We need a small tethered inspection ROV for the reef survey and fish farm crews. At the moment they send divers down to look at moorings, nets and pipework, and that is slow and tied to the weather. The crew should see live video, light the scene themselves and hold or retrieve small things with a gripper. We expect to build about 30 a year. It's a mid-priced product: cost matters, but a vehicle that is out of action for a week costs the crews more.

It has to work in seawater to 100 m and pass a 15 bar proof test. Packed without its tether it must fit a locker space of 850 x 580 x 330 mm, and it must weigh under 25 kg so two people can put it over the side by hand. I want 1 m/s ahead. It must also move sideways and up and down, and stay level with 1 kg (weight in water) in the gripper, even at full ahead. The gripper should hold pipes and ropes from 25 to 65 mm. The camera must look at least 40° up and down, with 2,000 lumens or more of light. If the power fails, the vehicle should float up slowly by itself.

The tether and surface box already exist. The tether is 10 mm thick, with a 380 V DC pair, a data pair and an earth core, and it can feed 1.5 kW to the vehicle's drives. Crews do haul on it, so the tow point must take 880 N straight aft. On the boat they must be able to change a broken propeller or thruster without opening anything watertight, and get the electronics out without stripping the vehicle down.

---

**What the water and the crew ask for**

I start with drag. The locker allows a front of 580 x 330 mm, and I aim for about 517 x 295, or 0.153 m². With a drag coefficient of 1, 1 m/s costs 0.5 x 1025 x 0.153 = 78 N, before the tether's own drag. The second load case is the gripper. One kilogram in the jaws hangs about 0.41 m ahead of the middle and pitches the nose down with 9.8 x 0.414 = 4.1 N m. The third is pressure: 1.5 MPa in the proof test. The fourth is the 880 N haul.

**How many thrusters, and where**

Six would be cheaper: four level and two upright, side by side. They can't hold pitch. I estimate the centre of buoyancy 55 mm above the centre of mass, so the righting moment is 18.4 x 9.81 x 0.055 = 9.9 N m times the sine of the tilt, and the load would hang the vehicle about 22° nose down. I take eight: four upright ones at x ±146, y ±188, and four level ones at x ±176, y ±108.

The level ones stand at 30° to the direction of travel. At 45° they would share their thrust equally between ahead and sideways. At 30° and 40 N each they give 4 x 40 x cos 30° = 139 N ahead and 80 N sideways, which suits survey work. Whichever way the vehicle goes, two of the four run backwards, so the blades have symmetrical sections.

A 76 mm propeller round a 37 mm hub sweeps 0.00346 m². An ideal duct needs 67 W for 40 N. At half that efficiency the shaft takes 134 W, which is 0.37 N m at 3,500 rpm, against the motor's rated 0.5.

The supply can't feed all eight at once. The converter gives 62.5 A at 24 V. I hold each four-channel controller to 28 A and leave 3 A for the rest, 59 A in all. Full ahead takes 2 x 11 A from each controller, so each upright thruster keeps 3 A, or 40 x (3/11)^(2/3) = 17 N. Lifting the kilogram and holding pitch needs 9.4 N from each bow upright. The gripper sits 68 mm to port, which adds 0.9 N on that side. That carries the load; the pitch of drag against thrust comes on top.

**No shaft seals**

Sealed motors would mean eight rotating seals at 15 bar. I use flooded outrunners with potted stators instead. A 316 shaft runs in two PPS bushes on a film of water. Base, nose cone and propeller are printed in PA12 nylon powder. Eight nozzles a vehicle make 240 a year, where I estimate that a simple mould about breaks even with printing, so the nozzle is moulded in polycarbonate, with 1° of draft and a slide for its pad. The propeller slips over the bell, and two screws reached from the open tail hold it.

**A frame that weighs nothing in water**

A welded aluminium frame loses, because each kilogram of it still weighs 0.62 kg in seawater and needs about 0.7 litre more foam. HDPE is lighter than seawater, doesn't corrode and is routed from sheet without tooling. Four upright plates of 10 mm run lengthwise, and level plates of 12 mm join them. M5 screws pull into steel cross dowels, and 5 mm pins take the shear. Three painted foam floats lie on top and steel ballast hangs under the keel, which gives the righting moment.

The tow shackles sit in two tails of the deck. The bridle's legs lean in by about 26°, so 880 N aft puts 490 N in each, and its pin presses on the HDPE with 490 / (6 x 12) = 6.8 MPa. The deck's four edge pins press on the inner plates with 220 / (5 x 6) = 7.3 MPa. HDPE yields near 25.

**One dry hull that slides out**

The converter, controllers, main boards and camera go into one 6061 tube, 120 mm outside and 330 long, with a plugged cap at the stern and an acrylic dome at the bow. The wall is 5 mm at its thinnest between the seals, so the hoop stress is 1.5 x 120 / (2 x 5) = 18 MPa. The dome's 4 mm wall sees 1.5 x 50 / (2 x 4) = 9.4 MPa. Each end has two O-rings of 3.53 cord, squeezed by 21 %.

Heat decides the inside. The converter draws 4.3 A at 380 V and gives 1,500 W, so up to 134 W must leave. Screws through the wall would be leaks. A sprung wedge against the tube's roof presses the converter's aluminium shoe onto a bored land instead. The motor controllers lie on a cold plate fixed to the rear cap.

The hull rests in two acetal saddles. With the plugs and one keeper bolt off and four clamp screws slackened through holes in the keel, springs lift the clamps and the hull slides out at the bow.

**Camera, lamps and gripper**

The camera tilts ±45° about the dome's centre. Its 12 g, at most 16 mm off the axis, make 0.002 N m, so the servo's 0.06 N m is ample. Two lamps of 1,400 lm sit well outboard.

A gear motor turns an M8 screw that moves a rod through two O-rings. At 0.4 N m and 24 % efficiency the rod gets 480 N. The screw's lead angle is about 3°, so it holds its grip without power. At 100 m the sea pushes the 13.9 mm rod inward with 152 N; this helps the jaws to shut, and opening has 480 N against it. On a 65 mm pipe each jaw presses with about 35 N. With a friction of 0.5 on the rubber pads that carries 35 N, against the 9.8 N load.

A grip that holds without power would take a dead vehicle down, since its 0.3 kg of lift can't carry the kilogram. So nine 5 F capacitors in series on the control board, 0.56 F together, open the jaws if the supply fails deeper than 1 m, or as soon as a dead vehicle sinks past that depth. The full stroke is 6.4 turns of the screw, about 8 s at the falling voltage. Motor and control draw 0.37 A, which makes 3 C, and the capacitors fall from 22 V to about 17. If the supply fails at the surface, the kilogram takes the vehicle down to 1 m in some 6 s; the control's 0.1 A uses 0.6 C meanwhile, and the capacitors end at about 15 V. The gripper shuts only once they hold 22 V, some three minutes after switching on.

**Leads**

Eleven leads serve eight thrusters, two lamps and the gripper. Each plugs into a keyed wet-mate socket in the rear cap, and every hole on its way passes the plug with its sleeve. The tether's live contacts are shrouded, and the pins are on the vehicle. Leads run in clips and ties under the deck or low beside the hull.

**Putting it together**

Thrusters, hull and gripper are built and tested as units. Saddles, ballast and gripper go on the keel plate, the level thrusters under the deck, and the upright ones on the inner plates. The sides then join deck and keel, followed by outer plates and floats. The shut hull slides in last.

**Check against the brief**

- Size: met. 765 x 517 x 295 mm, over jaws, screw heads and the shackles swung straight aft.
- Mass under 25 kg: budget 18.4 kg. My sum with cables and full ballast comes nearer 20. To be weighed.
- 100 m and 15 bar: stresses are low; the proof test is to be done on hull, lamps, gripper and foam. Seawater: zinc anodes guard hull and gripper; their life is still to be worked out.
- 1 m/s: 139 N against 78 N leaves 61 N for the tether and for losses in reverse. To be tested.
- Sideways and vertical motion: met by calculation; to be confirmed in the tank. Level with 1 kg at full ahead: not shown yet. The port bow needs 10.3 N of 17, or of 15 behind the lamp's tail; the rest balances drag up to 20 mm off the thrust line, and where it acts must be worked out.
- Pipes from 25 to 65 mm: met; the hollow jaws take 20 to 75.
- Camera: met, ±45°. Live video: camera, computer and modem are drawn; the modem must be matched to the surface box.
- Light: 2,800 lm at the LEDs; to be measured through the windows.
- Floats up: with an empty gripper, to be tested; it is trimmed in a tank to about 0.3 kg of lift. With 1 kg in the jaws: met by calculation, as the capacitors give the 3 C that opening takes; the load is then lost. A load just over 0.3 kg sinks more slowly and drains them longer; whether they then still open the jaws must be worked out. To be tested in the tank with the supply cut.
- 880 N aft: met by calculation, with a proof pull to follow. The tails are sized for a level pull, so the vehicle is lifted by its hand slots. But crews who haul on the tether will hoist by it too, and a torn tail would drop 20 kg on them. That need is missed: before release, tails, deck joints and bridle must be worked out and proof-pulled for a jerked lift by the tether too. The model doesn't have this change yet: it still shows the tow parts as sized for a level pull.
- Tether and supply: met at the drives, 1.34 kW of 1.5, and at the converter, 59 A of 62.5. With its loss the tether carries 1.54 kW; the buyer must confirm that the surface box gives that.
- Propeller change: met, in place. Thruster change: met with the hull shut, but the centre float's ten screws must come out first.
- Electronics out: met, at the bow.
- 30 a year: met; only the nozzle needs a mould. Cost: not costed; this must be done before release. A week out of action: not shown, as the spares are still to be settled.

Some weak spots stay open. Two lead loops on each side of the stern notch cover about a seventh of each stern jet, and each lamp's tail about an eighth of a bow upright jet; both are estimates, and the 139 N leaves them out. The loss must be worked out before release, and the loops moved if it costs the 1 m/s. Eight thrusters never get full thrust together. A full-power turn on the spot leaves about 0.7 N m of pitch, which the upright thrusters must cancel.

design.py (build123d, millimetres) builds the pieces and their assembly, and ends with product, the parts list, where each made piece names the folder of its shop programs. Its other words: bodies: what moves as one, the first standing still; joins: how the copies of a body hold; joints: a tree, each at 0 in the pose drawn; flexible: thin and springy; stops: copies that meet at the end of a range; loops: pins that close a linkage; couples: gears, screws, belts and cables; cables: drawn only; order: each copy with the way it comes from, and how far; show: about six seconds of the product at work; slack: loose by nature, but captive; along: threaded on before the wire is fixed; yearly: how many are made in a year; spec: the ratings, loads, sizes and flows of such a product; drives: what moves each axis; tools: tool points with their payload; balances: it walks, flies, swims or balances. Part 1 of 5:

FILE: design.py
"""Tethered inspection ROV: a flooded plate frame, three foam floats, eight thrusters, a pressure hull, two lamps and a gripper."""

import math

from build123d import *


# ---------------------------------------------------------------- threads (ISO metric coarse)
PITCH = {2: 0.4, 3: 0.5, 4: 0.7, 5: 0.8, 6: 1, 8: 1.25, 10: 1.5}
CORE = {2: 1.6, 3: 2.5, 4: 3.3, 5: 4.2, 6: 5, 8: 6.8, 10: 8.5}
CLEAR = {2: 2.4, 3: 3.4, 4: 4.5, 5: 5.5, 6: 6.6}
SINK = {2.5: 4.7, 3: 6.72, 4: 8.96, 5: 11.2}  # countersunk heads, ISO 10642
RUN_OUT = 2  # pitches drilled past a blind thread
TIGHT = 0.03  # a reamed hole is so much smaller than the pin that is pressed into it
PRINTED_PLAY = 0.3  # and a printed one so much larger than what goes into it
SEAL, SEAL_DEEP, SEAL_WIDE = 1.5, 1.15, 2  # small O-rings: cord and groove
COATED_FIT = 0.14  # play of a spigot in its seat; 40 um of hard anodising on both take up 0.08 of it
COATED_THREAD = 0.08  # a wet thread keeps its anodising, and is cut so much slacker

# ---------------------------------------------------------------- frame: x forward, y to port, z up
PLATE_T, DECK_T, EDGE_R = 10, 12, 3
INNER_Y, OUTER_Y = 134, 245  # inboard faces of the upright plates
POD_Y = INNER_Y + PLATE_T
DECK_Z, POD_DECK_Z, POD_FLOOR_Z = 190, 202, 95  # undersides
KEEL_Z = 32
DOWEL_D, DOWEL_L, DOWEL_IN, EDGE_HOLE = 10, 10, 11, 17  # cross dowels: barrel, its length, distance from the edge, depth of the screw's hole
DOWEL_POCKET, DOWEL_FLOOR = 10.2, 1.5  # a dowel stands on its pocket's floor, with its thread level with the screw
JOINT_Z = DOWEL_FLOOR + DOWEL_L / 2
PIN_D, PIN_L, PIN_IN, PIN_GRIP, PIN_HOLE = 5, 14, 8, 4.9, 5.1  # two pins, pressed into each edge, locate the joint and take its shear
PIN_BLIND = PIN_L - PIN_IN + 1
DECK_PIN_X, KEEL_PIN_X = (-100, 100), (-20, 120)
POD_DECK_PIN_X, POD_FLOOR_PIN_X = [(-88, 88), (-160, 160)], [(-35, 35), (-180, 180)]  # inner and outer edge
DECK_SCREW_X, KEEL_SCREW_X = (-215, -75, 75, 215), (-50, 50, 170)
POD_DECK_IN_X, POD_DECK_OUT_X = (-203, -50, 50, 203), (-175, 175)
POD_FLOOR_IN_X, POD_FLOOR_OUT_X = (-197, 0, 197), (-165, 165)

OUTER_A, OUTER_UP, OUTER_DOWN, OUTER_Z = 241, 108, 129, 169
WINDOW_A, WINDOW_B, WINDOW_Z = 165, 91, 156
LEG, LEG_R = [(86, 60), (86, 4), (159, 4), (181, 58), (194, 98)], 8
LEG_SLOT, LEG_SLOT_W = [(104, 49), (132, 61), (157, 77)], 5
FOOT, FOOT_T, FOOT_LAP = [(85, 0), (161, 0), (185, 60), (178, 69), (85, 33)], 6, 5
FOOT_SCREWS = [(x, 13) for x in (107, 127, 147)]
TRIM_T = 2  # rub strips and side plates
STRIP, STRIP_W, STRIP_END = [(27, 54), (88, 66), (143, 94)], 12, 0.05
SIDE_PLATE, SIDE_PLATE_Z, SIDE_PLATE_PITCH = (82, 20), 260, 70
SPARE_D, OUTER_SPARE, FLOOR_SPARES = 3.4, (190, 140), [(-110, 238), (0, 230), (110, 238)]  # small holes for fittings

INNER_A, INNER_UP, INNER_DOWN, INNER_Z, INNER_BOW, INNER_BOW_R = 286, 132, 137, 163, 236, 36
GRIP_SLOT, GRIP_SLOT_Z = (70, 26), 258
STERN_HOLE, STERN_HOLE_D = (-245, 135), 5
JET_X, JET_Z, JET_R = (25, 220), (105, 187), 40  # windows for the level thrusters' jets

DECK_HALF = [(207, 0), (204, 42), (235, 66), (235, INNER_Y), (-238, INNER_Y), (-295, 110), (-295, 76), (-196, 48), (-196, 0)]
DECK_CORNER_R = 8
EYE_X, EYE_Y, EYE_D = -267, 89, 6.5  # bridle holes
TAIL_SPARES, TAIL_TIE = [(-249, 84), (-283, 92)], (-237, 96)
DRAIN_Y, DRAIN_D = 97, 22
LEAD_WINDOW, LEAD_WINDOW_Y, LEAD_WINDOW_AFT, DECK_WINDOW = (38, 20), 39, 11, (196, 128, 20)
TIE_X, TIE_Y, TIE_HOLE_D = (-115, 110), (36.5, 61.5), 5  # for cable ties
CLIP_W, CLIP_T, CLIP_BEND, CLIP_HOLE, CLIP_LEGS = 10, 1.2, 1, 4.4, 2.6  # nylon P-clips hold the stern loops to the deck
CLIP_REACH, CLIP_END = 8, 13  # from the lead's skin to a clip's screw and to its end
CLIP_PILOT, LAMP_CLIP, LOOP_ANGLE, LOOP_CLIP = 3, (-170, 56), 255, 30  # a thruster's lead leaves its nose at this angle, and is clipped so far on
BOW_CLIP = (72, 110)  # where a lamp's lead is clipped as it comes under the deck, out of the propellers' reach
POD_HALF, POD_CORNER_R = (217, 193), 8  # half lengths at the inner and the outer plate
DUCT_X, DUCT_Y, DUCT_D, HORN_R = 146, 188, 92, 6
FLOOR_HALF, FLOOR_CORNER_R = (211, 196), 10
FLOOR_JET, FLOOR_JET_D = (133, 194), 82  # the inner end of a jet hole; its far end is centred under the duct
FLOOR_HOLE, FLOOR_HOLE_D = (44, 207), 30
FLOOR_SLOT, FLOOR_SLOT_SIZE = (45, 233), (54, 12)
WEIGHT_AT, WEIGHT_D, WEIGHT_H = (71, 215), 20, 14
KEEL_HALF = [(205, 0), (205, INNER_Y), (-80, INNER_Y), (-105, 100), (-105, 0)]
KEEL_VENTS, KEEL_VENT_D = [(0, 0), (50, 0), (-50, 0), (130, -30), (170, -30), (130, -80), (170, -80)], 28
KEY_HOLE_D, KEEL_SLOT_W = 9, 5.2  # for a key to the hull's clamps, and for the hull's roll pin
KEEPER_AHEAD = 8.7  # a bolt shuts that slot so far ahead of the pin
BALLAST, BALLAST_T, BALLAST_PITCH, BALLAST_LAYERS = (150, 90), 6, 90, 3
BALLAST_X, BALLAST_Y = 3, (63, -82)  # off centre, to balance the gripper

# ---------------------------------------------------------------- floats
FLOAT_GAP, FLOAT_R, POCKET_R = 0.5, 4, 7
FLOAT_TOP, FLOAT_ARCH, FLOAT_Y = 292, 490, INNER_Y - FLOAT_GAP
FLOAT_Z, POD_FLOAT_Z = DECK_Z + DECK_T, POD_DECK_Z + DECK_T
FLOAT_HALF = [(205, 0), (201, 46), (233, 70), (233, FLOAT_Y), (-229, FLOAT_Y), (-236, 68), (-192, 54), (-192, 0)]
# The trough along the back: x, half width at the floor, half width at the rim, depth
TROUGH = [(-250, 52, 80, 12), (-210, 52, 80, 12), (-170, 52, 80, 12), (-140, 52, 80, 12), (-120, 50, 76, 12), (-105, 40, 63, 11), (-90, 29, 52, 10), (-70, 27, 50, 10), (-35, 27, 50, 10), (0, 27, 50, 10),
          (35, 27, 50, 10), (70, 27, 50, 10), (90, 29, 53, 9), (110, 38, 65, 7), (135, 48, 77, 6), (170, 50, 79, 6), (210, 50, 79, 6), (250, 50, 79, 6)]
HAND_POCKET, HAND_FLOOR, HAND_DRAFT = [(63, 76), (78, 150)], 247, 15
BROW, BROW_AT, BROW_H = (90, 27), (170, 101), 1.5  # raised pads on the bow's shoulders
FLOAT_SCREWS = [(x, side * y) for x, y in ((-159, 120), (-110, 101), (110, 101), (134, 101)) for side in (1, -1)]
BROW_SCREWS = [(198, side * BROW_AT[1]) for side in (1, -1)]
POD_SCREWS = [(side * 76, DUCT_Y) for side in (1, -1)]
WELL_D, WELL_FLOOR, BROW_WELL_FLOOR = 10, 20, 45  # screw wells, their floors above the float's underside
FLOAT_SLEEVE, SLEEVE_HOLE = (4.3, 6), 6.2  # bore and outside; a sleeve, bedded in epoxy under each well, takes its screw's pull off the foam
FLOAT_INSERT, INSERT_HOLE = (6, 8), 5.9  # diameter and length; the sleeve is drawn down on this, metal to metal
RELIEF, CHANNEL = (432, 4, 34), (11, 29, 45)  # for screw heads: length, depth, height; for leads: width, inner end, height
HOLLOW, HOLLOW_H = [(330, 168), (176, 236)], 33  # floods through the deck and vents by the drains; it sets the lift
POD_TOP, POD_ARCH, POD_DROP = 288, 470, 11
POD_POCKET, POD_POCKET_FLOOR, POD_DRAFT = [(54, 216), (67, 262)], 236, 25

# ---------------------------------------------------------------- thruster: axis z toward the nose, pad toward +x
PROP_D, PROP_PITCH, PROP_Z, BLADES, TIP_GAP = 76, 66, -6, 3, 1
BLADE = [(13, 20, 3), (22, 27, 2.6), (31, 32, 2), (39, 30, 1.6)]  # radius, chord, thickness
NOZZLE_R, NOZZLE_LIP, NOZZLE_END, NOZZLE_PARTING, BORE_R, DRAFT = 43.5, 18, -26, 15, PROP_D / 2 + TIP_GAP, 1
PAD_X, PAD_PITCH, PAD_BOSS, PAD_RIB, PAD_HOLE = DUCT_Y - POD_Y, 19, 7.5, 2, (4, 4.5)  # holes for M3 x 4 inserts
PAD_HOLES = [(a * PAD_PITCH / 2, b * PAD_PITCH / 2) for a in (1, -1) for b in (1, -1)]
HUB_R, HUB_WALL, HUB_Z, WEB_Z, NOSE_Z = 18.5, 2.5, (5.5, 14), (8, 11), (22, 41)
ARMS, ARM_T, ARM_FOOT, ARM_SCREW_Z, ARM_SCREW_HOLE = [45 + 90 * k for k in range(4)], 3.5, (40.3, 8, 6, 16), 11, 2.8  # foot: radius, width, from z, to z
THROAT_Z, SPINNER_END, SPINNER_WALL, SPINNER_DRAIN, SPINNER_WELL = -23, -46, 2, 4, 6.5
STATOR_D, STATOR_Z, TUBE_D, TUBE_END, POST_X, POST_D = 26, (-11, 3), 10, -12, 9.6, 6
BELL_D, BELL_Z, BELL_END_T, MAGNETS, SLOTS = 33, (-17, 4), 3, 12, 9
SHAFT_D, BUSH, END_PLAY = 5, (7, 5, 11, 1), 0.1  # bush: outside, length, flange, its thickness
SHAFT_RUN, BUSH_SEAT = SHAFT_D - 0.15, BUSH[0] - TIGHT  # room for a film of water and for silt; both bushes sit in one reamed bore
COLLAR_D, COLLAR_BORE, COLLAR_L, COLLAR_Z = 12, 4.9, 6, HUB_Z[1] + BUSH[3] + END_PLAY
SHAFT_TOP, SHAFT_HEAD, SHAFT_FLAT = COLLAR_Z + COLLAR_L + 1, (8, 1), 0.5
PROP_END_T, PROP_SCREW_R, NOSE_SCREW_R, NOSE_SEAT_Z, LEAD_Z = 3, 9, 12.5, 19.5, 22
UPRIGHT_Z = 219
LEVEL_X, LEVEL_Y, LEVEL_ANGLE = 176, 108, 30  # at this angle the stern jets pass outboard of the hull's plugs
LEVEL_Z = DECK_Z - PAD_X

# ---------------------------------------------------------------- pressure hull: axis along x
HULL_Z, HULL_X, HULL_D, HULL_WALL, HULL_SEAT = 122, (-172, 158), 120, 6, 110
SPIGOT_L, SPIGOT_D, SPIGOT_SCREW = 27, HULL_SEAT - COATED_FIT, 5.5
PRY_R, PRY_GAP = 56.5, 2.5  # each end piece has two pry slots at the tube's end
HULL_MOUTH, LAND_L, LAND_PLAY = 112, 8, 0.2  # the tube's mouth is wider, so that the O-rings go past its screw holes untouched
CORD, GROOVE_DEEP, GROOVE_W, GROOVE_AT = 3.53, 2.8, 4.8, (11, 18.5)
HULL_SCREWS = [45 + 90 * k for k in range(4)]
CAP_FLANGE, CAP_PLATE, CAP_BORE, CAP_LEAD_IN = 10, 20, 96, (1.5, 3)  # the cap leads the hull into its saddles
CAP_X = HULL_X[0] - CAP_FLANGE
PORT_M, PORT_PITCH, PORT_R, PORT_SEAT, PORT_MOUTH = 10, 1, 42, 13.8, (10.2, 2.5)
PORT_FIRST, PORT_STEP, LEAD_PORTS = 40, 28, 11  # the first is far enough from the tether's for a socket spanner and for fingers
PORT_ANGLES = [0] + [PORT_FIRST + k * PORT_STEP for k in range(LEAD_PORTS)]  # the tether's at the top, then round by port
PORTS, GRIPPER_PORT = [(PORT_R * math.sin(math.radians(a)), PORT_R * math.cos(math.radians(a))) for a in PORT_ANGLES], PORT_ANGLES.index(180)
VENT_PORT, SENSOR_PORT = (-11, -16), (11, -16)
ANODE, CAP_ANODES, ANODE_TAP = (4.3, 16, 14), [(-10, 4), (10, 4)], 7  # zinc: hole, diameter, height
GLAND_HEAD, GLAND_CUP, GLAND_THREAD, GLAND_FLATS, GLAND_BORE, POT = (17, 9), (12, 34), 12, 14, 6.5, (8.5, 20)  # heads and cups: diameter, height
THRUSTER_LEAD, SMALL_LEAD = 6, 5
GLAND_RIM, LEAD_HOLE_D = 2, 18  # the round part of a head, under its hexagon; a hole that lets a lead through with its plug and sleeve
# Wet-mate connectors, heights from the cap's face. Socket: head, flats, barrel, thread, top; plug: shoulder, neck, tail, end; sleeve: diameter, from, to
TETHER_SOCKET, TETHER_PLUG, TETHER_SLEEVE = (22, 19, 15.5, 16, 26), (48, 12, 10, 60), (22, 15, 54)
LEAD_SOCKET, LEAD_PLUG, LEAD_SLEEVE = (GLAND_HEAD[0], GLAND_FLATS, 11.5, 12, 20), (32, 9, 8, 40), (16, 12, 35)
# Their pins: radius, angle, diameter, length. A guide pin lets each mate one way only; the tether's earth pin is thicker, makes first and breaks last
TETHER_PINS = [*[(4, 72 * k, 2.5, 8) for k in range(1, 5)], (4, 0, 3, 10), (5.8, 180, 2, 11)]
LEAD_PINS = [*[(2.6, 120 * k, 2, 7) for k in range(3)], (3.9, 180, 1.2, 8.5)]
LAMP_PINS, LAMP_PORTS = [*[(3, 90 + 180 * k, 1.6, 7) for k in range(2)], (3.4, 0, 2.5, 8.5)], (1, LEAD_PORTS)  # no thruster's plug enters a lamp's socket
GRIPPER_PINS = [*[(3.4, 55 + 50 * k, 1.2, 7) for k in range(6)], (3.4, 0, 2, 8.5)]
FRONT_FLANGE, FRONT_BORE = 12, 92
DOME_D, DOME_RIM, DOME_SEAL = 100, (106, 5), (97, 2, 1.5, 2.7)  # seal: bore, cord, groove's depth and width
RING_T, RING_PCD, RING_SCREWS = 8, 113, 8
DOME_X = HULL_X[1] + FRONT_FLANGE
ROLL_PIN, ROLL_PIN_IN, ROLL_PIN_X = (5, 35), 8, DOME_X - FRONT_FLANGE / 2  # it runs in the keel's slot, sets the horizon and stops the hull
SADDLE_X, SADDLE_T, SADDLE_HALF, SADDLE_SCREW_Y, EAR_HALF, CLAMP_SCREW_Y = 85, 20, 80, 42, 98, 90
SADDLE_LEAD_Y, SADDLE_LEAD_D, SADDLE_PLAY, SADDLE_LEAD_IN = 64, 24, 0.2, 3  # the hull slides on the bare acetal
LINER_T, LINER_R, LINER_ARC, CLAMP_R, CLAMP_EAR = 3, HULL_D / 2 - 0.3, 120, 68, 16  # a clamp shuts on its saddle, and squeezes its 40 Shore liner by 10 %
LINER_W, LINER_SUNK, LINER_PLAY = 14, 2, 0.4  # the groove that the liner is glued into
LIFT_SPRING, LIFT_SPRING_FREE, LIFT_WELL = (5.9, 7.5), 12, (8, 8)  # spring: bore, outside; well: diameter, depth; three turns of its screws let a clamp rise 2.4
SADDLE_DROP = HULL_Z - KEEL_Z - DECK_T
SADDLE_TAP, STUD_TAP, SPIGOT_TAP, RING_TAP, SHOE_TAP, LED_TAP, GRIP_TAP = 16, 10, 6.8, 7.5, 9.5, 5.5, 7  # depths of blind threads

# ---------------------------------------------------------------- electronics, heights from the hull's axis
COLD_X, COLD_T, COLD_ROOT, COLD_FLANGE = CAP_X + CAP_PLATE, 8, (34, 68), (8, 20)  # cold plate; root: length, width; flange: thickness, height
COLD_SCREWS, COLD_PINS, COLD_PIN = [(side * 12, 15) for side in (1, -1)], [(side * 18, COLD_T / 2) for side in (1, -1)], (3, 12)
COLD_BOSS, GAP_PAD, GAP_PAD_T, GAP_PAD_HOLE = (5.5, 0.8), 44, 1, 6  # the bosses let the controllers squeeze their pads by 20 %
TRAY_T, TRAY_X, TRAY_W, NECK_W, NECK_END = 3, (COLD_X + 4, 128), 100, COLD_ROOT[1], -143
TRAY_SCREWS, TRAY_WINDOW, TRAY_EDGE_R = [(-136, side * 28) for side in (1, -1)], (50, 68), 4  # the lower controller hangs through the window
EARTH_STUD, BOND_STUD, FLANGE_STUD, FLANGE_STUD_TAP = (-10, 27), (0, -29), (0, -49.3), 6
EARTH_WASHER = {3: (3.2, 6, 0.4), 4: (4.3, 8, 0.6)}
BULLET_SOCKET, BULLET_PLUG, BULLET_PIN = (7, 24), (5, 12), (4, 8.5)  # the earth wire's connector: diameters and lengths
BULLET_AT, BULLET_EYE, RING_GAP = (148, 18, -24), 12, 52  # its mouth faces the bow, 10 inside the tube's end; the flange's wire passes the gap in the camera's ring
LEAK_PROBE, LEAK_PROBE_Z = (3, 10, 7), -49.5
TRAY_SLOTS = [(-40, 42, 48), (-20, -42, 48), (72, 42, 40), (72, -42, 40), (-63, -42, 20)]  # ways for leads: x, y, length
TRAY_SLOT_W, PIN_WAY_D = 9, 9
STANDOFF_L, STANDOFF_D, PCB_T, PCB_R = 8, 4.2, 1.6, 3
BOARD_Z = STANDOFF_L - TRAY_T
# Boards: middle along x, size, pitch of the holes
ESC = (-104, (45, 45), (30.5, 30.5))
POWER, CONTROL = (-34, (76, 76), (44, 66)), (44, (70, 70), (60, 60))
MODEM, COMPUTER = (97, (30, 60), (22, 52)), (90, (65, 56), (58, 44))
CONVERTER_X, CONVERTER, CONVERTER_PITCH = -18, (122, 62, 30), (108, 44)
POWER_PINS, POWER_PIN_D, POWER_HOLE_D = [(-14, side * 10) for side in (1, -1)], 3, 3.2  # the converter's 24 V output
# Plugs on the two made boards, from each board's middle
POWER_PLUGS = {"upper": (-31, 26.5), "lower": (-31, -28), "small loads": (31, 10)}
CONTROL_PLUGS = {"supply": (-29, 0), "port lamp": (-16, 29), "starboard lamp": (-16, -29), "gripper": (-2, -29), "upper": (-29, 16), "lower": (-29, -16), "depth": (13.5, -29), "computer": (12, 29), "servo": (29, 12),
                 "leak": (-2, 29)}
WIRE_PITCH, WIRE_HOLE_D = 12, 3.75  # soldered pairs of 4 mm2
FUSES, FUSE_PITCH, FUSE_BLADE, FUSE_BODY = [(-4.5, side * 21.5) for side in (1, -1)], 30, (41, 12, 0.7), (16, 12, 8)  # MIDI bolt-down fuses, ISO 8820-5 SF30
FUSE_TERMINAL, FUSE_LEG, FUSE_LEG_PITCH, FUSE_LEG_HOLE = (10, 6.5), (1.6, 3.5), 7.6, 1.8  # their M5 terminals: side, height; soldered legs: diameter, length
CAPACITOR, CAPACITOR_PITCH, CAPACITOR_LEG, CAPACITOR_LEG_PITCH, CAPACITOR_LEG_HOLE = (10, 20), 11, (0.6, 3), 5, 0.9  # they open the gripper if the supply fails; they stay below the wedge screw's way
SHOE_BORE, SHOE_LEDGE, SHOE_OVERHANG, LAND_RAMP = 109, 14, 4, 3  # the heat shoe lies on a land in the tube; its ledge carries the earth stud
SHOE_R, SHOE_REAR, SHOE_FRONT = SHOE_BORE / 2, CONVERTER_X - CONVERTER[0] / 2 - SHOE_LEDGE, CONVERTER_X + CONVERTER[0] / 2
RUNNER_R, RUNNER_T, RUNNER_LEAD_IN, RUNNER_NOTCH = SHOE_R + 0.3, 8, 4, (14, -44)  # notch for the leak probe: width, top
RUNNER_SCREWS, RUNNER_TAP = [(side * 14, -41) for side in (1, -1)], 9.5
WEDGE_X, WEDGE_Z, WEDGE_ANGLE, WEDGE_W = -31, 36, 30, 16  # where the screw's axis meets the ramp; at this angle the wedge lets go by itself
WEDGE_ENDS, WEDGE_HOLE = (WEDGE_X - 10, WEDGE_X + 16), (10, 0.5)  # hole: diameter, height over the screw's axis; it lets the slack wedge sink 1.4
WEDGE_NOTCH, WEDGE_NOTCH_X = (8, 10), WEDGE_X + 7  # drilled from below, it blunts the edge where that hole leaves the ramp
RAMP_ENDS, RAMP_TOP, RAMP_SEAT, RAMP_WELL, RAMP_TAP = (WEDGE_X - 24, WEDGE_X + 10), 44, WEDGE_X - 13, 8.5, 8
RAMP_SCREWS, RAMP_ROOM = [(RAMP_ENDS[0] + 6, 0), (RAMP_ENDS[1] - 6, 0)], 1  # room round the post in the power board's window
WEDGE_SCREW, WEDGE_SCREW_HEAD, WEDGE_SCREW_NECK, WEDGE_SCREW_THREAD = (8, 50), (13, 5.5), (4.6, 2.6), (6, 11)  # shoulder screw, ISO 7379: diameters and lengths
WEDGE_SPRING, WEDGE_SPRING_FREE = (8.4, 15.6, RAMP_SEAT + WEDGE_SCREW[1] - WEDGE_ENDS[1]), 25  # die spring, ISO 10243: 4 mm give 470 N, and 440 N on the shoe
TILT_X, CAMERA, LENS = DOME_X + DOME_RIM[1], (19, 12), (14, 14)
CRADLE_Y, CRADLE_WALL, CAMERA_PITCH, TILT_PIN_D = (-13.2, 16.7), 3, 13, 4
CHEEK_PORT, CHEEK_STARBOARD, CHEEK_H, BULKHEAD_X, BRACKET_SCREWS = (19.5, 25.5), (-22.5, -17.5), 20, (134, 139), [(121, side * 14) for side in (1, -1)]
BRACKET_FOOT_W, DRIVER_WAY = 38, 4.4
TILT_LOCK = (TILT_X, sum(CHEEK_STARBOARD) / 2)  # the screw that holds the tilt pin
SERVO, SERVO_EARS, SERVO_HOLES, SERVO_TOP, SPLINE = (22.8, 12.2, 15.9, 6.8), (32.3, 2.5), (-19.2, 8.6), 10.8, (4.8, 3)  # case: length, width, below and above the ears
HORN = (6, 6.8, 2.5)  # the servo's arm: reach, width, thickness
SERVO_MID, SERVO_Y = sum(SERVO_HOLES) / 2, CHEEK_PORT[1] + SERVO_EARS[1]

# ---------------------------------------------------------------- lamps: axis z along the beam
LAMP_X, LAMP_Y, LAMP_Z, LAMP_PIVOT = 160, 222, 137, (206, 151)
LAMP_D, LAMP_L, LAMP_THREAD, LAMP_POCKET, LAMP_SEAL = 34, 66, 8, (23, 8), 26  # M34 x 1
GLASS, BEZEL_D, BEZEL_LIP, LED_PITCH, LAMP_PORT = (32.4, 5), 38, (26, 2), 16, 14
WIRE_WAY = (4, 5, 9.2)  # the lead's cores pass under the LED's board and up through its notch: width, depth, reach
BRACKET_W, BRACKET_WALL, BRACKET_PINCH, BRACKET_EARS = 14, 3.5, 25, (6, 11)  # ears: above and below the slit's middle

# ---------------------------------------------------------------- gripper: axis z forward, origin between the jaws' pivots, pivots along y
GRIP_X, GRIP_Y, GRIP_LIFT = 361, 68, 23
GRIP_Z = KEEL_Z + DECK_T + GRIP_LIFT
JAW_L, JAW_T, JAW_LAP, JAW_PIVOT, JAW_PIN_D = 94, 16, 2.2, 10, 5
JAW_BOSS, JAW_BACK, JAW_TAIL = 5.5, [(20, 30), (17, 62), (4, JAW_L)], (13, 12, 5.2)  # tail: length, width, slot
JAW_HOLLOW_R, JAW_HOLLOW_Y, JAW_HOLLOW_DEEP, JAW_PAD_T, JAW_PAD_ARC = 53, 53, 11.5, 2, 66  # the tips hook round pipes from 20 to 75
ROD_SHUT, STROKE, ROD_D, ROD_Z, ROD_SEALS, TONGUE_T = -5, 8, 14, (-60, -23), (-29, -34), 4
NOSE_D, NOSE_END, FORK_FLOOR, FORK_HALF, NOSE_SHOULDER, NOSE_BACK = 42, 8, -17, 13, -40, -70
GRIP_D, GRIP_SEAT, GRIP_BORE, GRIP_END, GRIP_SCREW, GRIP_SEAL = 40, 35, 30, -222, 5.5, 13
GRIP_MOUTH = 36  # stepped like the hull's
NOSE_ANODE_Z, NOSE_ANODE_SEAT = -28, (17, 2)
GRIP_BEARING, BEARING_SHOULDER, CARRIER_L = (10, 22, 6), 19, 19  # 6900
CLOCK_X, CLOCK_D, CLOCK_DEEP = -14.3, 3, 6.5  # the pin that keeps the motor carrier from turning
SCREW_M, SCREW_TIP, SCREW_HUB, NUT_DEEP = 8, -42, (13, 16), 20
MOTOR_Z = NOSE_BACK - CARRIER_L
GRIP_PLUG = (6, 19)  # flange, spigot
HEADER_D, HEADER, HEADER_Y, PIGTAIL_PLUG, PIGTAIL_GRIP = 22, (14, 5, 6), 5.5, (12, 3.4, 5), 2  # a six-way header on a round board, bedded over the plug's port
PIGTAIL_R = 13.5  # the motor's pigtail lies in one turn, and reaches 60 out of the open tube
COLLAR_X, GRIP_COLLAR, COLLAR_FEET, COLLAR_PINCH, COLLAR_EAR = (156, 194), (25, 16), 23, 31, 10  # outside radius, width

# ---------------------------------------------------------------- the gripper's gear motor, from its data sheet
PLANETARY_GEAR_MOTOR_D = 28  # gearbox diameter
PLANETARY_GEAR_MOTOR_MOTOR = 27.7  # motor diameter
PLANETARY_GEAR_MOTOR_GEAR = 33  # gearbox length, longer with each stage
PLANETARY_GEAR_MOTOR_CAN = 38  # motor length behind it
PLANETARY_GEAR_MOTOR_ENC = 14  # encoder's length behind the motor, without its plug
PLANETARY_GEAR_MOTOR_SHAFT = 6  # shaft diameter
PLANETARY_GEAR_MOTOR_FLAT = 5.5  # shaft thickness at the flat
PLANETARY_GEAR_MOTOR_CUT = 12  # length of the flat
PLANETARY_GEAR_MOTOR_E = 16  # shaft length from the front face
PLANETARY_GEAR_MOTOR_BOSS = 16  # centring boss diameter
PLANETARY_GEAR_MOTOR_BH = 2  # centring boss height
PLANETARY_GEAR_MOTOR_PCD = 22  # bolt circle
PLANETARY_GEAR_MOTOR_N = 4  # tapped holes
PLANETARY_GEAR_MOTOR_MS = 3  # thread of the holes
PLANETARY_GEAR_MOTOR_DEEP = 5  # depth of the holes

# ---------------------------------------------------------------- circlip DIN 471 10 x 1 and ring terminals, from their data sheets
CIRCLIP_T, CIRCLIP_LUG, CIRCLIP_B, CIRCLIP_HOLE, CIRCLIP_WIDE, CIRCLIP_GAP = 1, 3.3, 1.8, 1.5, 3, 2.4
CIRCLIP_GROOVE, CIRCLIP_SLOT, CIRCLIP_EDGE = 9.6, 1.1, 1
TERMINAL_RING, TERMINAL_NECK, TERMINAL_T, TERMINAL_BARREL, TERMINAL_SLEEVE = {3: (3.2, 5.7), 4: (4.3, 8)}, {3: 5, 4: 7}, 0.75, (3.3, 4.8), (4.3, 10)
TERMINAL_AXIS = 1.9  # the barrel's, above the ring's underside

# ---------------------------------------------------------------- bridle
SHACKLE = (6, 12.6, 36, 13)  # wire, inside width, inside length, eye
SHACKLE_ANGLE = 44

BASE = (Align.CENTER, Align.CENTER, Align.MIN)
HANG = (Align.CENTER, Align.CENTER, Align.MAX)
START = (Align.MIN, Align.CENTER, Align.CENTER)


# ================================================================ shared features
def both(half):
    """A plan outline from its port half."""
    return half + [(x, -y) for x, y in half[-2:0:-1]]


def fore_aft(*spots):
    return [(side * x, y) for x, y in spots for side in (1, -1)]


def grid(middle, pitch):
    return [(middle + a * pitch[0] / 2, b * pitch[1] / 2) for a in (1, -1) for b in (1, -1)]


def polar(radius, angle):
    return radius * math.cos(math.radians(angle)), radius * math.sin(math.radians(angle))


def facing(at, way):
    """The place on a face at this point, z out of the face."""
    return Location(Plane(origin=at, z_dir=way))


def radial(radius, angle, z):
    return facing((*polar(radius, angle), z), (*polar(1, angle), 0))


def on(z, spots):
    return Locations(*[(x, y, z) for x, y in spots])


def bore(d, depth):
    Cylinder(d / 2, depth, align=HANG, mode=Mode.SUBTRACT)


def tapped(m, depth):
    """A blind thread with its run-out."""
    bore(m, depth)
    bore(CORE[m], depth + RUN_OUT * PITCH[m])


def sunk(m, depth, d=None):
    """A clearance hole for a countersunk screw."""
    bore(d or CLEAR[m], depth)
    Cone(0.1, SINK[m] / 2, SINK[m] / 2 - 0.1, align=HANG, mode=Mode.SUBTRACT)


def turned(profile):
    """The section of a round piece, from points (diameter, z)."""
    with BuildSketch(Plane.XZ) as s:
        Polygon(*[(d / 2, z) for d, z in profile], align=None)
    return s.sketch


def groove(d, z, deep=SEAL_DEEP, wide=SEAL_WIDE, fit=0):
    """The points of an O-ring's groove in a shaft for bore d, with z rising."""
    return [(d - fit, z - wide / 2), (d - 2 * deep, z - wide / 2), (d - 2 * deep, z + wide / 2), (d - fit, z + wide / 2)]


def rim(part, z):
    return part.edges().filter_by_position(Axis.Z, z - 0.01, z + 0.01)


def port(depth):
    """An M10 x 1 port with its seat for an O-ring 10 x 1.5."""
    bore(PORT_SEAT, SEAL_DEEP)
    bore(*PORT_MOUTH)
    bore(PORT_M, depth)


# ================================================================ frame
def edge_joints(xs, y, way):
    """Screws or pins in a level plate's edge at y, which faces this way: (x, edge, way)."""
    return [(x, y, way) for x in xs]


DECK_JOINTS = edge_joints(DECK_SCREW_X, INNER_Y, 1) + edge_joints(DECK_SCREW_X, -INNER_Y, -1)
KEEL_JOINTS = edge_joints(KEEL_SCREW_X, INNER_Y, 1) + edge_joints(KEEL_SCREW_X, -INNER_Y, -1)
POD_DECK_JOINTS = edge_joints(POD_DECK_IN_X, POD_Y, -1) + edge_joints(POD_DECK_OUT_X, OUTER_Y, 1)
POD_FLOOR_JOINTS = edge_joints(POD_FLOOR_IN_X, POD_Y, -1) + edge_joints(POD_FLOOR_OUT_X, OUTER_Y, 1)
DECK_PINS, KEEL_PINS = [edge_joints(xs, INNER_Y, 1) + edge_joints(xs, -INNER_Y, -1) for xs in (DECK_PIN_X, KEEL_PIN_X)]
POD_DECK_PINS, POD_FLOOR_PINS = [edge_joints(inner, POD_Y, -1) + edge_joints(outer, OUTER_Y, 1) for inner, outer in (POD_DECK_PIN_X, POD_FLOOR_PIN_X)]


def dowel_spots(joints):
    return [(x, y - way * DOWEL_IN) for x, y, way in joints]


def edge_holes(joints):
    return [facing((x, y, JOINT_Z), (0, way, 0)) for x, y, way in joints]


def dowel_holes(joints, pins):
    with on(DECK_T, dowel_spots(joints)):
        bore(DOWEL_POCKET, DECK_T - DOWEL_FLOOR)
    with Locations(*edge_holes(joints)):
        bore(CLEAR[5], EDGE_HOLE)
    with Locations(*edge_holes(pins)):
        bore(PIN_GRIP, PIN_IN)


def level_row(xs, z):
    return [(x, z + JOINT_Z) for x in xs]


STRIP_HOLES = [tuple(Edge.make_three_point_arc(*STRIP) @ t)[:2] for t in (STRIP_END, 1 - STRIP_END)]
SIDE_PLATE_HOLES = fore_aft((SIDE_PLATE_PITCH / 2, SIDE_PLATE_Z))
OUTER_SUNK = level_row(POD_DECK_OUT_X, POD_DECK_Z) + level_row(POD_FLOOR_OUT_X, POD_FLOOR_Z)
OUTER_TAPPED = fore_aft(*STRIP_HOLES) + SIDE_PLATE_HOLES
FROM_OUTSIDE = level_row(DECK_SCREW_X, DECK_Z) + level_row(KEEL_SCREW_X, KEEL_Z)
FROM_INSIDE = level_row(POD_DECK_IN_X, POD_DECK_Z) + level_row(POD_FLOOR_IN_X, POD_FLOOR_Z)
INNER_PIN_HOLES = level_row(DECK_PIN_X, DECK_Z) + level_row(KEEL_PIN_X, KEEL_Z) + level_row(POD_DECK_PIN_X[0], POD_DECK_Z) + level_row(POD_FLOOR_PIN_X[0], POD_FLOOR_Z)
OUTER_PIN_HOLES = level_row(POD_DECK_PIN_X[1], POD_DECK_Z) + level_row(POD_FLOOR_PIN_X[1], POD_FLOOR_Z)
INNER_PAD_HOLES = [(side * DUCT_X + a, UPRIGHT_Z + b) for side in (1, -1) for a, b in PAD_HOLES]
INNER_LEAD_HOLES = fore_aft((DUCT_X, UPRIGHT_Z + LEAD_Z))
CORNERS = [(1, 1), (1, -1), (-1, 1), (-1, -1)]  # port bow, starboard bow, port stern, starboard stern
UPRIGHT = [Location(Plane((a * DUCT_X, b * DUCT_Y, UPRIGHT_Z), (0, -b, 0), (0, 0, 1))) for a, b in CORNERS]
LEVEL = [Location(Plane((a * LEVEL_X, b * LEVEL_Y, LEVEL_Z), (0, 0, 1), (a * polar(1, LEVEL_ANGLE)[0], -b * polar(1, LEVEL_ANGLE)[1], 0))) for a, b in CORNERS]
DECK_PAD_HOLES = [tuple((place * Pos(PAD_X, a, b)).position)[:2] for place in LEVEL for a, b in PAD_HOLES]
LEAD_WINDOWS = [(a * DUCT_X - LEAD_WINDOW_AFT, b * LEAD_WINDOW_Y) for a, b in CORNERS]
DRAINS, EYES = [(0, side * DRAIN_Y) for side in (1, -1)], [(EYE_X, side * EYE_Y) for side in (1, -1)]
SADDLE_HOLES, KEY_HOLES = [[(a * SADDLE_X, b * y) for a, b in CORNERS] for y in (SADDLE_SCREW_Y, CLAMP_SCREW_Y)]
TIE_HOLES = [(x, side * y) for x, y in [TAIL_TIE, *[(x, y) for x in TIE_X for y in TIE_Y]] for side in (1, -1)]
TAIL_HOLES = [(x, side * y) for x, y in TAIL_SPARES for side in (1, -1)]
COLLAR_HOLES = [(x, GRIP_Y + side * COLLAR_FEET) for x in COLLAR_X for side in (1, -1)]
BALLAST_HOLES = [(BALLAST_X + side * BALLAST_PITCH / 2, y) for side in (1, -1) for y in BALLAST_Y]
KEEPER = [(ROLL_PIN_X + KEEPER_AHEAD, 0)]
LOOP_ROOT = tuple((LEVEL[2] * Pos(Z=LEAD_Z)).position)[:2]


def under_deck(spot, angle):
    """The places of a port and a starboard clip, whose legs point this way from the lead."""
    x, y = polar(1, angle)
    return [Location(Plane((spot[0], side * spot[1], DECK_Z), (x, side * y, 0), (0, 0, -1))) for side in (1, -1)]


def along_loop(length):
    return tuple(a + b for a, b in zip(LOOP_ROOT, polar(length, LOOP_ANGLE)))


LOOP_CLIPS, LAMP_CLIPS = under_deck(along_loop(LOOP_CLIP), LOOP_ANGLE - 90), under_deck(LAMP_CLIP, 90) + under_deck(BOW_CLIP, 180)
CLIP_HOLES = [tuple((place * Pos(d / 2 + CLIP_REACH, 0)).position)[:2] for clips, d in ((LOOP_CLIPS, THRUSTER_LEAD), (LAMP_CLIPS, SMALL_LEAD)) for place in clips]


def foot_lap():
    """Where a foot is let into its leg."""
    (x0, z0), (x1, z1) = FOOT[-1], FOOT[-2]
    slope, more = (z1 - z0) / (x1 - x0), 14
    return [(x0 - more, -more), (x1 + 2 * more, -more), (x1 + 2 * more, z1 - more), (x1 + more, z1 + slope * more + 0.2), (x0 - more / 2, z0 - slope * more / 2 + 0.2), (x0 - more, z0 - more)]


def make_outer_plate():
    with BuildPart() as p:
        with BuildSketch() as s:
            with BuildLine():
                EllipticalCenterArc((0, OUTER_Z), OUTER_A, OUTER_UP, start_angle=0, arc_size=180)
                EllipticalCenterArc((0, OUTER_Z), OUTER_A, OUTER_DOWN, start_angle=180, arc_size=180)
            make_face()
            for side in (1, -1):
                Polygon(*[(side * x, z) for x, z in LEG][::side], align=None)
            fillet([v for v in s.vertices() if v.Y < OUTER_Z - 1], LEG_R)
            with Locations((0, WINDOW_Z)):
                Ellipse(WINDOW_A, WINDOW_B, mode=Mode.SUBTRACT)
        extrude(amount=PLATE_T, dir=(0, 0, 1))
        fillet(rim(p, 0) + rim(p, PLATE_T), EDGE_R)
        with BuildSketch():
            for side in (1, -1):
                SlotArc(Edge.make_three_point_arc(*[(side * x, z) for x, z in LEG_SLOT]), LEG_SLOT_W)
        extrude(amount=PLATE_T, dir=(0, 0, 1), mode=Mode.SUBTRACT)
        with BuildSketch(Plane.XY.offset(PLATE_T - FOOT_LAP)):
            for side in (1, -1):
                Polygon(*[(side * x, z) for x, z in foot_lap()][::side], align=None)
        extrude(amount=FOOT_LAP, mode=Mode.SUBTRACT)
        with on(PLATE_T, OUTER_SUNK):
            sunk(5, PLATE_T)
        with on(PLATE_T, fore_aft(LAMP_PIVOT)):
            sunk(4, PLATE_T)
        with on(PLATE_T, fore_aft(*FOOT_SCREWS)):
            bore(CLEAR[4], PLATE_T)
        with on(PLATE_T, OUTER_TAPPED):
            bore(3, PLATE_T)
        with on(PLATE_T, fore_aft(OUTER_SPARE)):
            bore(SPARE_D, PLATE_T)
        with on(PIN_BLIND, OUTER_PIN_HOLES):
            bore(PIN_HOLE, PIN_BLIND)
    return p.part


def make_inner_plate():
    with BuildPart() as p:
        with BuildSketch() as s:
            with BuildLine():
                bow = math.degrees(math.acos(INNER_BOW / INNER_A))
                top = EllipticalCenterArc((0, INNER_Z), INNER_A, INNER_UP, start_angle=bow, arc_size=180 - bow)
                EllipticalCenterArc((0, INNER_Z), INNER_A, INNER_DOWN, start_angle=180, arc_size=90)
                Polyline((0, INNER_Z - INNER_DOWN), (INNER_BOW, INNER_Z - INNER_DOWN), top @ 0)  # square forefoot
            make_face()
            fillet([v for v in s.vertices() if v.X > INNER_BOW - 1], INNER_BOW_R)
        extrude(amount=PLATE_T, dir=(0, 0, 1))
        fillet(rim(p, 0) + rim(p, PLATE_T), EDGE_R)
        with BuildSketch():
            with Locations((0, GRIP_SLOT_Z)):
                RectangleRounded(*GRIP_SLOT, 3.5)
            with Locations(*fore_aft((sum(JET_X) / 2, sum(JET_Z) / 2))):
                RectangleRounded(JET_X[1] - JET_X[0], JET_Z[1] - JET_Z[0], JET_R)
        extrude(amount=PLATE_T, mode=Mode.SUBTRACT)
        for spots, d in ((FROM_OUTSIDE + FROM_INSIDE, CLEAR[5]), (INNER_PAD_HOLES, CLEAR[3]), (INNER_LEAD_HOLES, LEAD_HOLE_D), (INNER_PIN_HOLES, PIN_HOLE), ([STERN_HOLE], STERN_HOLE_D)):
            with on(PLATE_T, spots):
                bore(d, PLATE_T)
    return p.part


def make_deck():
    """Carries the centre float, the level thrusters and, in its two tails, the bridle."""
    with BuildPart() as p:
        with BuildSketch() as s:
            Polygon(*both(DECK_HALF), align=None)
            fillet([v for v in s.vertices() if 1 < abs(v.Y) < INNER_Y - 1], DECK_CORNER_R)
            with Locations(*LEAD_WINDOWS):
                RectangleRounded(*LEAD_WINDOW, 6, mode=Mode.SUBTRACT)
            RectangleRounded(*DECK_WINDOW, mode=Mode.SUBTRACT)
        extrude(amount=DECK_T)
        dowel_holes(DECK_JOINTS, DECK_PINS)
        for spots, d in ((DRAINS, DRAIN_D), (EYES, EYE_D), (TAIL_HOLES, SPARE_D), (TIE_HOLES, TIE_HOLE_D), (CLIP_HOLES, CLIP_PILOT), (FLOAT_SCREWS + BROW_SCREWS, INSERT_HOLE)):
            with on(DECK_T, spots):
                bore(d, DECK_T)
        with on(DECK_T, DECK_PAD_HOLES):
            sunk(3, DECK_T)
    return p.part


def pod_plan(gap=0):
    with BuildSketch() as s:
        Polygon((POD_HALF[0], POD_Y + gap), (POD_HALF[1], OUTER_Y - gap), (-POD_HALF[1], OUTER_Y - gap), (-POD_HALF[0], POD_Y + gap), align=None)
        fillet(s.vertices(), POD_CORNER_R)
        with Locations(*fore_aft((DUCT_X, DUCT_Y))):
            Circle(DUCT_D / 2, mode=Mode.SUBTRACT)
        fillet([v for v in s.vertices() if abs(abs(v.X) - DUCT_X) < DUCT_D / 2 and v.Y < POD_Y + 1], HORN_R)
    return s.sketch


def make_pod_deck():
    with BuildPart() as p:
        extrude(pod_plan(), DECK_T, dir=(0, 0, 1))
        dowel_holes(POD_DECK_JOINTS, POD_DECK_PINS)
        with on(DECK_T, POD_SCREWS):
            bore(INSERT_HOLE, DECK_T)
    return p.part


def make_pod_floor():
    with BuildPart() as p:
        with BuildSketch() as s:
            Polygon((FLOOR_HALF[0], POD_Y), (FLOOR_HALF[1], OUTER_Y), (-FLOOR_HALF[1], OUTER_Y), (-FLOOR_HALF[0], POD_Y), align=None)
            fillet(s.vertices(), FLOOR_CORNER_R)
            with Locations(*fore_aft(FLOOR_SLOT)):
                SlotOverall(*FLOOR_SLOT_SIZE, mode=Mode.SUBTRACT)
            for end, duct in zip(fore_aft(FLOOR_JET), fore_aft((DUCT_X, DUCT_Y))):
                SlotCenterPoint((Vector(end) + Vector(duct)) / 2, duct, FLOOR_JET_D, mode=Mode.SUBTRACT)
        extrude(amount=DECK_T)
        for spot, d in ((FLOOR_HOLE, FLOOR_HOLE_D), (WEIGHT_AT, CLEAR[5])):
            with on(DECK_T, fore_aft(spot)):
                bore(d, DECK_T)
        with on(DECK_T, FLOOR_SPARES):
            bore(SPARE_D, DECK_T)
        dowel_holes(POD_FLOOR_JOINTS, POD_FLOOR_PINS)
    return p.part


def keel_slot():
    """The way of the hull's roll pin, open to the bow."""
    with BuildSketch() as s:
        with Locations((ROLL_PIN_X - ROLL_PIN[0] / 2, 0)):
            SlotOverall(KEEL_HALF[0][0] - ROLL_PIN_X + 20, KEEL_SLOT_W, align=(Align.MIN, Align.CENTER))
    return s.sketch


def make_keel_plate():
    with BuildPart() as p:
        with BuildSketch() as s:
            Polygon(*both(KEEL_HALF), align=None)
            add(keel_slot(), mode=Mode.SUBTRACT)
            fillet([v for v in s.vertices() if abs(v.Y) > KEEL_SLOT_W or v.X > KEEL_HALF[0][0] - 1], DECK_CORNER_R)
        extrude(amount=DECK_T)
        dowel_holes(KEEL_JOINTS, KEEL_PINS)
        for spots, d in ((KEEL_VENTS, KEEL_VENT_D), (SADDLE_HOLES + COLLAR_HOLES, CLEAR[5]), (BALLAST_HOLES + KEEPER, CLEAR[6]), (KEY_HOLES, KEY_HOLE_D)):
            with on(DECK_T, spots):
                bore(d, DECK_T)
    return p.part


def make_foot():
    with BuildPart() as p:
        with BuildSketch() as s:
            Polygon(*FOOT, align=None)
            fillet(s.vertices(), 4)
        extrude(amount=FOOT_T)
        with on(FOOT_T, FOOT_SCREWS):
            bore(CLEAR[4], FOOT_T)
    return p.part


def make_rub_strip():
    with BuildPart() as p:
        with BuildSketch() as s:
            with BuildLine():
                ThreePointArc(*STRIP)
            trace(line_width=STRIP_W)
            fillet(s.vertices(), 2)
        extrude(amount=TRIM_T, dir=(0, 0, 1))
        with on(TRIM_T, STRIP_HOLES):
            bore(CLEAR[3], TRIM_T)
    return p.part


def make_side_plate():
    with BuildPart() as p:
        with BuildSketch():
            with Locations((0, SIDE_PLATE_Z)):
                RectangleRounded(*SIDE_PLATE, 3)
        extrude(amount=TRIM_T)
        with on(TRIM_T, SIDE_PLATE_HOLES):
            bore(CLEAR[3], TRIM_T)
    return p.part


def make_ballast_plate():
    with BuildPart() as p:
        with BuildSketch():
            RectangleRounded(*BALLAST, 8)
            with Locations(*fore_aft((BALLAST_PITCH / 2, 0))):
                Circle(CLEAR[6] / 2, mode=Mode.SUBTRACT)
        extrude(amount=BALLAST_T)
    return p.part


def make_trim_weight():
    with BuildPart() as p:
        revolve(turned([(5, 0), (WEIGHT_D - 1, 0), (WEIGHT_D, 0.5), (WEIGHT_D, WEIGHT_H - 0.5), (WEIGHT_D - 1, WEIGHT_H), (5, WEIGHT_H)]))
    return p.part


# ================================================================ floats: rigid closed-cell PVC foam, 0.15 g/cm3
def pocket_plan(corners):
    """The floor of a finger pocket that opens toward +y; corners: (half length, y) at its closed and its open side."""
    (x0, y0), (x1, y1) = corners
    with BuildSketch() as s:
        Polygon((x0, y0), (x1, y1), (-x1, y1), (-x0, y0), align=None)
        fillet(s.vertices(), POCKET_R)
    return s.sketch


def hand_pocket(corners, floor, draft):
    with BuildPart() as p:
        extrude(Pos(Z=floor) * pocket_plan(corners), FLOAT_TOP - POD_POCKET_FLOOR + 4, taper=-draft)
        fillet(rim(p, floor), POCKET_R)
    return p.part


def crown_rim(part, crown):
    """The edges between the faces of a float's back and its walls."""
    backs = [e for f in part.faces() if crown(f) for e in f.edges()]
    return [e for e in backs if backs.count(e) == 1]


def float_plan():
    with BuildSketch() as s:
        Polygon(*both(FLOAT_HALF), align=None)
        fillet([v for v in s.vertices() if 1 < abs(v.Y) < FLOAT_Y - 1], 12)
        fillet([v for v in s.vertices() if abs(v.Y) > FLOAT_Y - 1], 8)
        fillet([v for v in s.vertices() if abs(v.Y) < 1 and v.X > 0], 200)
    return s.sketch


def brow_plan():
    with BuildSketch() as s:
        with Locations(*[(BROW_AT[0], side * BROW_AT[1]) for side in (1, -1)]):
            RectangleRounded(*BROW, 9)
    return s.sketch

def centre_float_skin():
    with BuildPart() as back:
        for x, floor, edge, depth in TROUGH:
            top, wide, low = FLOAT_TOP - FLOAT_ARCH + math.sqrt(FLOAT_ARCH**2 - x**2), INNER_Y + 10, FLOAT_Z - 10
            with BuildSketch(Plane.YZ.offset(x)):
                with BuildLine():
                    half = [(floor / 3, top - depth), (floor - 6, top - depth), (floor + 3, top - depth), (edge - 3, top), (edge + 6, top), (edge + 20, top), (wide - 15, top), (wide, top)]
                    BSpline([(-y, z) for y, z in half[::-1]] + half, [0] * 3 + list(range(14)) + [13] * 3, 3)
                    Polyline((wide, top), (wide, low), (-wide, low), (-wide, top))
                make_face()
        loft()
    with BuildPart() as brows:
        extrude(Pos(Z=FLOAT_Z + 10) * brow_plan(), FLOAT_TOP - FLOAT_Z)
        with Locations((0, 0, FLOAT_TOP - FLOAT_ARCH)):
            Cylinder(FLOAT_ARCH + BROW_H, 2 * INNER_Y, rotation=(90, 0, 0), mode=Mode.INTERSECT)
    with BuildPart() as p:
        extrude(Pos(Z=FLOAT_Z) * float_plan(), FLOAT_TOP - FLOAT_Z + 5, dir=(0, 0, 1))
        add(back.part, mode=Mode.INTERSECT)
        with PolarLocations(0, 2):
            add(hand_pocket(HAND_POCKET, HAND_FLOOR, HAND_DRAFT), mode=Mode.SUBTRACT)
        fillet(crown_rim(p, lambda f: f.geom_type == GeomType.BSPLINE and f.bounding_box().size.X > 250), FLOAT_R)
        add(brows.part)
    return p.part


def float_recesses():
    """Plan and height of what is cut into the centre float from below: the hollow, the reliefs and the channels."""
    with BuildSketch() as hollow:
        for size in HOLLOW:
            Rectangle(*size)
        fillet(hollow.vertices(), 12)
    with BuildSketch() as reliefs:
        with Locations(*[(0, side * (FLOAT_Y + 10 - RELIEF[1])) for side in (1, -1)]):
            RectangleRounded(RELIEF[0], 20, 6)
    with BuildSketch() as channels:
        with Locations(*[(a * DUCT_X, b * (CHANNEL[1] + POD_Y) / 2) for a, b in CORNERS]):
            SlotOverall(POD_Y - CHANNEL[1], CHANNEL[0], rotation=90)
    return [(hollow.sketch, HOLLOW_H), (reliefs.sketch, RELIEF[2]), (channels.sketch, CHANNEL[2])]


def make_centre_float():
    with BuildPart() as p:
        add(centre_float_skin())
        for plan, height in float_recesses():
            extrude(Pos(Z=FLOAT_Z) * plan, height, dir=(0, 0, 1), mode=Mode.SUBTRACT)
        with on(FLOAT_TOP, DRAINS):
            bore(DRAIN_D, FLOAT_TOP - FLOAT_Z)
        for spots, floor in ((FLOAT_SCREWS, WELL_FLOOR), (BROW_SCREWS, BROW_WELL_FLOOR)):
            with on(FLOAT_TOP, spots):
                bore(WELL_D, FLOAT_TOP - FLOAT_Z - floor)
                bore(SLEEVE_HOLE, FLOAT_TOP - FLOAT_Z)
    return p.part


def pod_float_skin():
    hub = Axis((0, 0, POD_TOP - POD_ARCH), (0, 1, 0))
    with BuildSketch(Plane.YZ) as section:
        with BuildLine():
            a, b, low = POD_Y - 5, OUTER_Y + 5, POD_FLOAT_Z - 60
            TangentArc((a, POD_TOP), (b, POD_TOP - POD_DROP), tangent=(1, 0))
            Polyline((b, POD_TOP - POD_DROP), (b, low), (a, low), (a, POD_TOP))
        make_face()
    with BuildPart() as p:
        extrude(Pos(Z=POD_FLOAT_Z) * pod_plan(FLOAT_GAP), POD_TOP - POD_FLOAT_Z + 5, dir=(0, 0, 1))
        revolve(section.sketch.rotate(hub, -45), hub, 90, mode=Mode.INTERSECT)
        add(hand_pocket(POD_POCKET, POD_POCKET_FLOOR, POD_DRAFT), mode=Mode.SUBTRACT)
        fillet(crown_rim(p, lambda f: f.bounding_box().size.X > 250 and f.bounding_box().size.Y > 50 and f.center().Z > POD_FLOAT_Z + 1), FLOAT_R)
    return p.part


def make_pod_float():
    with BuildPart() as p:
        add(pod_float_skin())
        with on(POD_TOP, POD_SCREWS):
            bore(WELL_D, POD_TOP - POD_FLOAT_Z - WELL_FLOOR)
            bore(SLEEVE_HOLE, POD_TOP - POD_FLOAT_Z)
    return p.part


# ================================================================ thruster
def nozzle_blank():
    """Foil-section duct with its mounting pad (4 x M3 on a 19 square), as moulded. Its tail is open, so that a propeller is changed in place."""
    lean, throat = math.tan(math.radians(DRAFT)), THROAT_Z
    bore_at = lambda z: BORE_R + abs(z - throat) * lean - (PROP_Z - throat) * lean
    skin_at = lambda z: NOZZLE_R - abs(z - NOZZLE_PARTING) * lean
    with BuildPart() as p:
        with BuildSketch(Plane.XZ) as foil:
            corners = [(bore_at(throat), throat, 0), (bore_at(NOZZLE_END), NOZZLE_END, 0), (BORE_R + 2, NOZZLE_END, 0), (skin_at(-4), -4, 60), (NOZZLE_R, NOZZLE_PARTING, 0), (skin_at(NOZZLE_LIP), NOZZLE_LIP, 1.3),
                       (BORE_R + 1.7, NOZZLE_LIP, 1.3), (bore_at(11), 11, 20)]
            Polygon(*[c[:2] for c in corners], align=None)
            for r, z, radius in [c for c in corners if c[2]]:
                fillet(foil.vertices().sort_by_distance((r, z, 0))[0], radius)
        revolve()
        with Locations(*PAD_PLACES):
            Cone(PAD_BOSS / 2 + PAD_HOLE[1] * lean, PAD_BOSS / 2, PAD_HOLE[1], align=HANG)
        with BuildSketch(Plane.YZ.offset(PAD_X)):
            Rectangle(PAD_PITCH + PAD_RIB, PAD_PITCH + PAD_RIB)
            Rectangle(PAD_PITCH - PAD_RIB, PAD_PITCH - PAD_RIB, mode=Mode.SUBTRACT)
        extrude(amount=-3.5)
        with Locations(*PAD_PLACES):
            bore(*PAD_HOLE)
        for angle in ARMS:
            with BuildSketch(Plane.XY.offset(ARM_FOOT[2]).rotated((0, 0, angle))):
                with Locations((ARM_FOOT[0], 0)):
                    Rectangle(5, ARM_FOOT[1] + 0.3, align=(Align.MAX, Align.CENTER))
            extrude(amount=NOZZLE_LIP, taper=-DRAFT, mode=Mode.SUBTRACT)
    return p.part


def make_nozzle():
    with BuildPart() as p:
        add(nozzle_blank())
        with Locations(*ARM_SCREWS):
            sunk(2.5, 5, ARM_SCREW_HOLE)
    return p.part


ARM_SCREWS = [radial(NOZZLE_R, a, ARM_SCREW_Z) for a in ARMS]
PAD_PLACES = [facing((PAD_X, a, b), (1, 0, 0)) for a, b in PAD_HOLES]
NOSE_SCREWS, PROP_SCREWS, NOSE_BOSS = [(0, side * NOSE_SCREW_R) for side in (1, -1)], [(0, side * PROP_SCREW_R) for side in (1, -1)], (6.6, 12.5)


def make_motor_base():
    """Hub with four arms, and the tube that carries the stator outside and both bushes inside."""
    reach, width, low, high = ARM_FOOT
    with BuildPart() as p:
        inner, seat = 2 * (HUB_R - HUB_WALL), TUBE_D - 0.1  # with room for epoxy
        revolve(turned([(BUSH_SEAT, TUBE_END), (seat - 0.6, TUBE_END), (seat, TUBE_END + 0.5), (seat, STATOR_Z[1]), (12, STATOR_Z[1]), (12, WEB_Z[0]), (inner, WEB_Z[0]), (inner, HUB_Z[0]), (2 * HUB_R, HUB_Z[0]),
                        (2 * HUB_R, HUB_Z[1]), (inner, HUB_Z[1]), (inner, WEB_Z[1]), (12, WEB_Z[1]), (12, HUB_Z[1]), (BUSH_SEAT, HUB_Z[1])]))
        for angle in ARMS:
            across = Plane.YZ.rotated((0, 0, angle))
            with BuildSketch(across.offset(HUB_R - 1.5)):
                with Locations((0, ARM_SCREW_Z - 1)):
                    SlotOverall(7.5, ARM_T, rotation=90)
            extrude(amount=reach - HUB_R)
            with BuildSketch(across.offset(reach - 9)):
                with Locations((0, ARM_SCREW_Z)):
                    Circle(3)
            extrude(amount=8)
            with BuildSketch(across.offset(reach - 2.5)):
                with Locations((0, (low + high) / 2)):
                    Rectangle(width, high - low)
            extrude(amount=2.5)
        with Locations(*[radial(reach, a, ARM_SCREW_Z) for a in ARMS]):
            bore(2, 7.6)
        with on(NOSE_BOSS[1], NOSE_SCREWS):
            Cylinder(NOSE_BOSS[0] / 2 + 0.6, NOSE_BOSS[1] - HUB_Z[0], align=HANG)
            bore(1.7, HUB_Z[1])
        with BuildSketch(Plane.XY.offset(HUB_Z[1])):
            SlotCenterPoint((HUB_R, 0), (POST_X, 0), POST_D + 0.4)  # open to the rim: the stator's post goes in with its lead
        extrude(amount=STATOR_Z[1] - HUB_Z[1], mode=Mode.SUBTRACT)
        with on(HUB_Z[1], [(-POST_X - 1, 0)]):
            bore(POST_D, HUB_Z[1] - STATOR_Z[1])  # flushes the motor
    return p.part
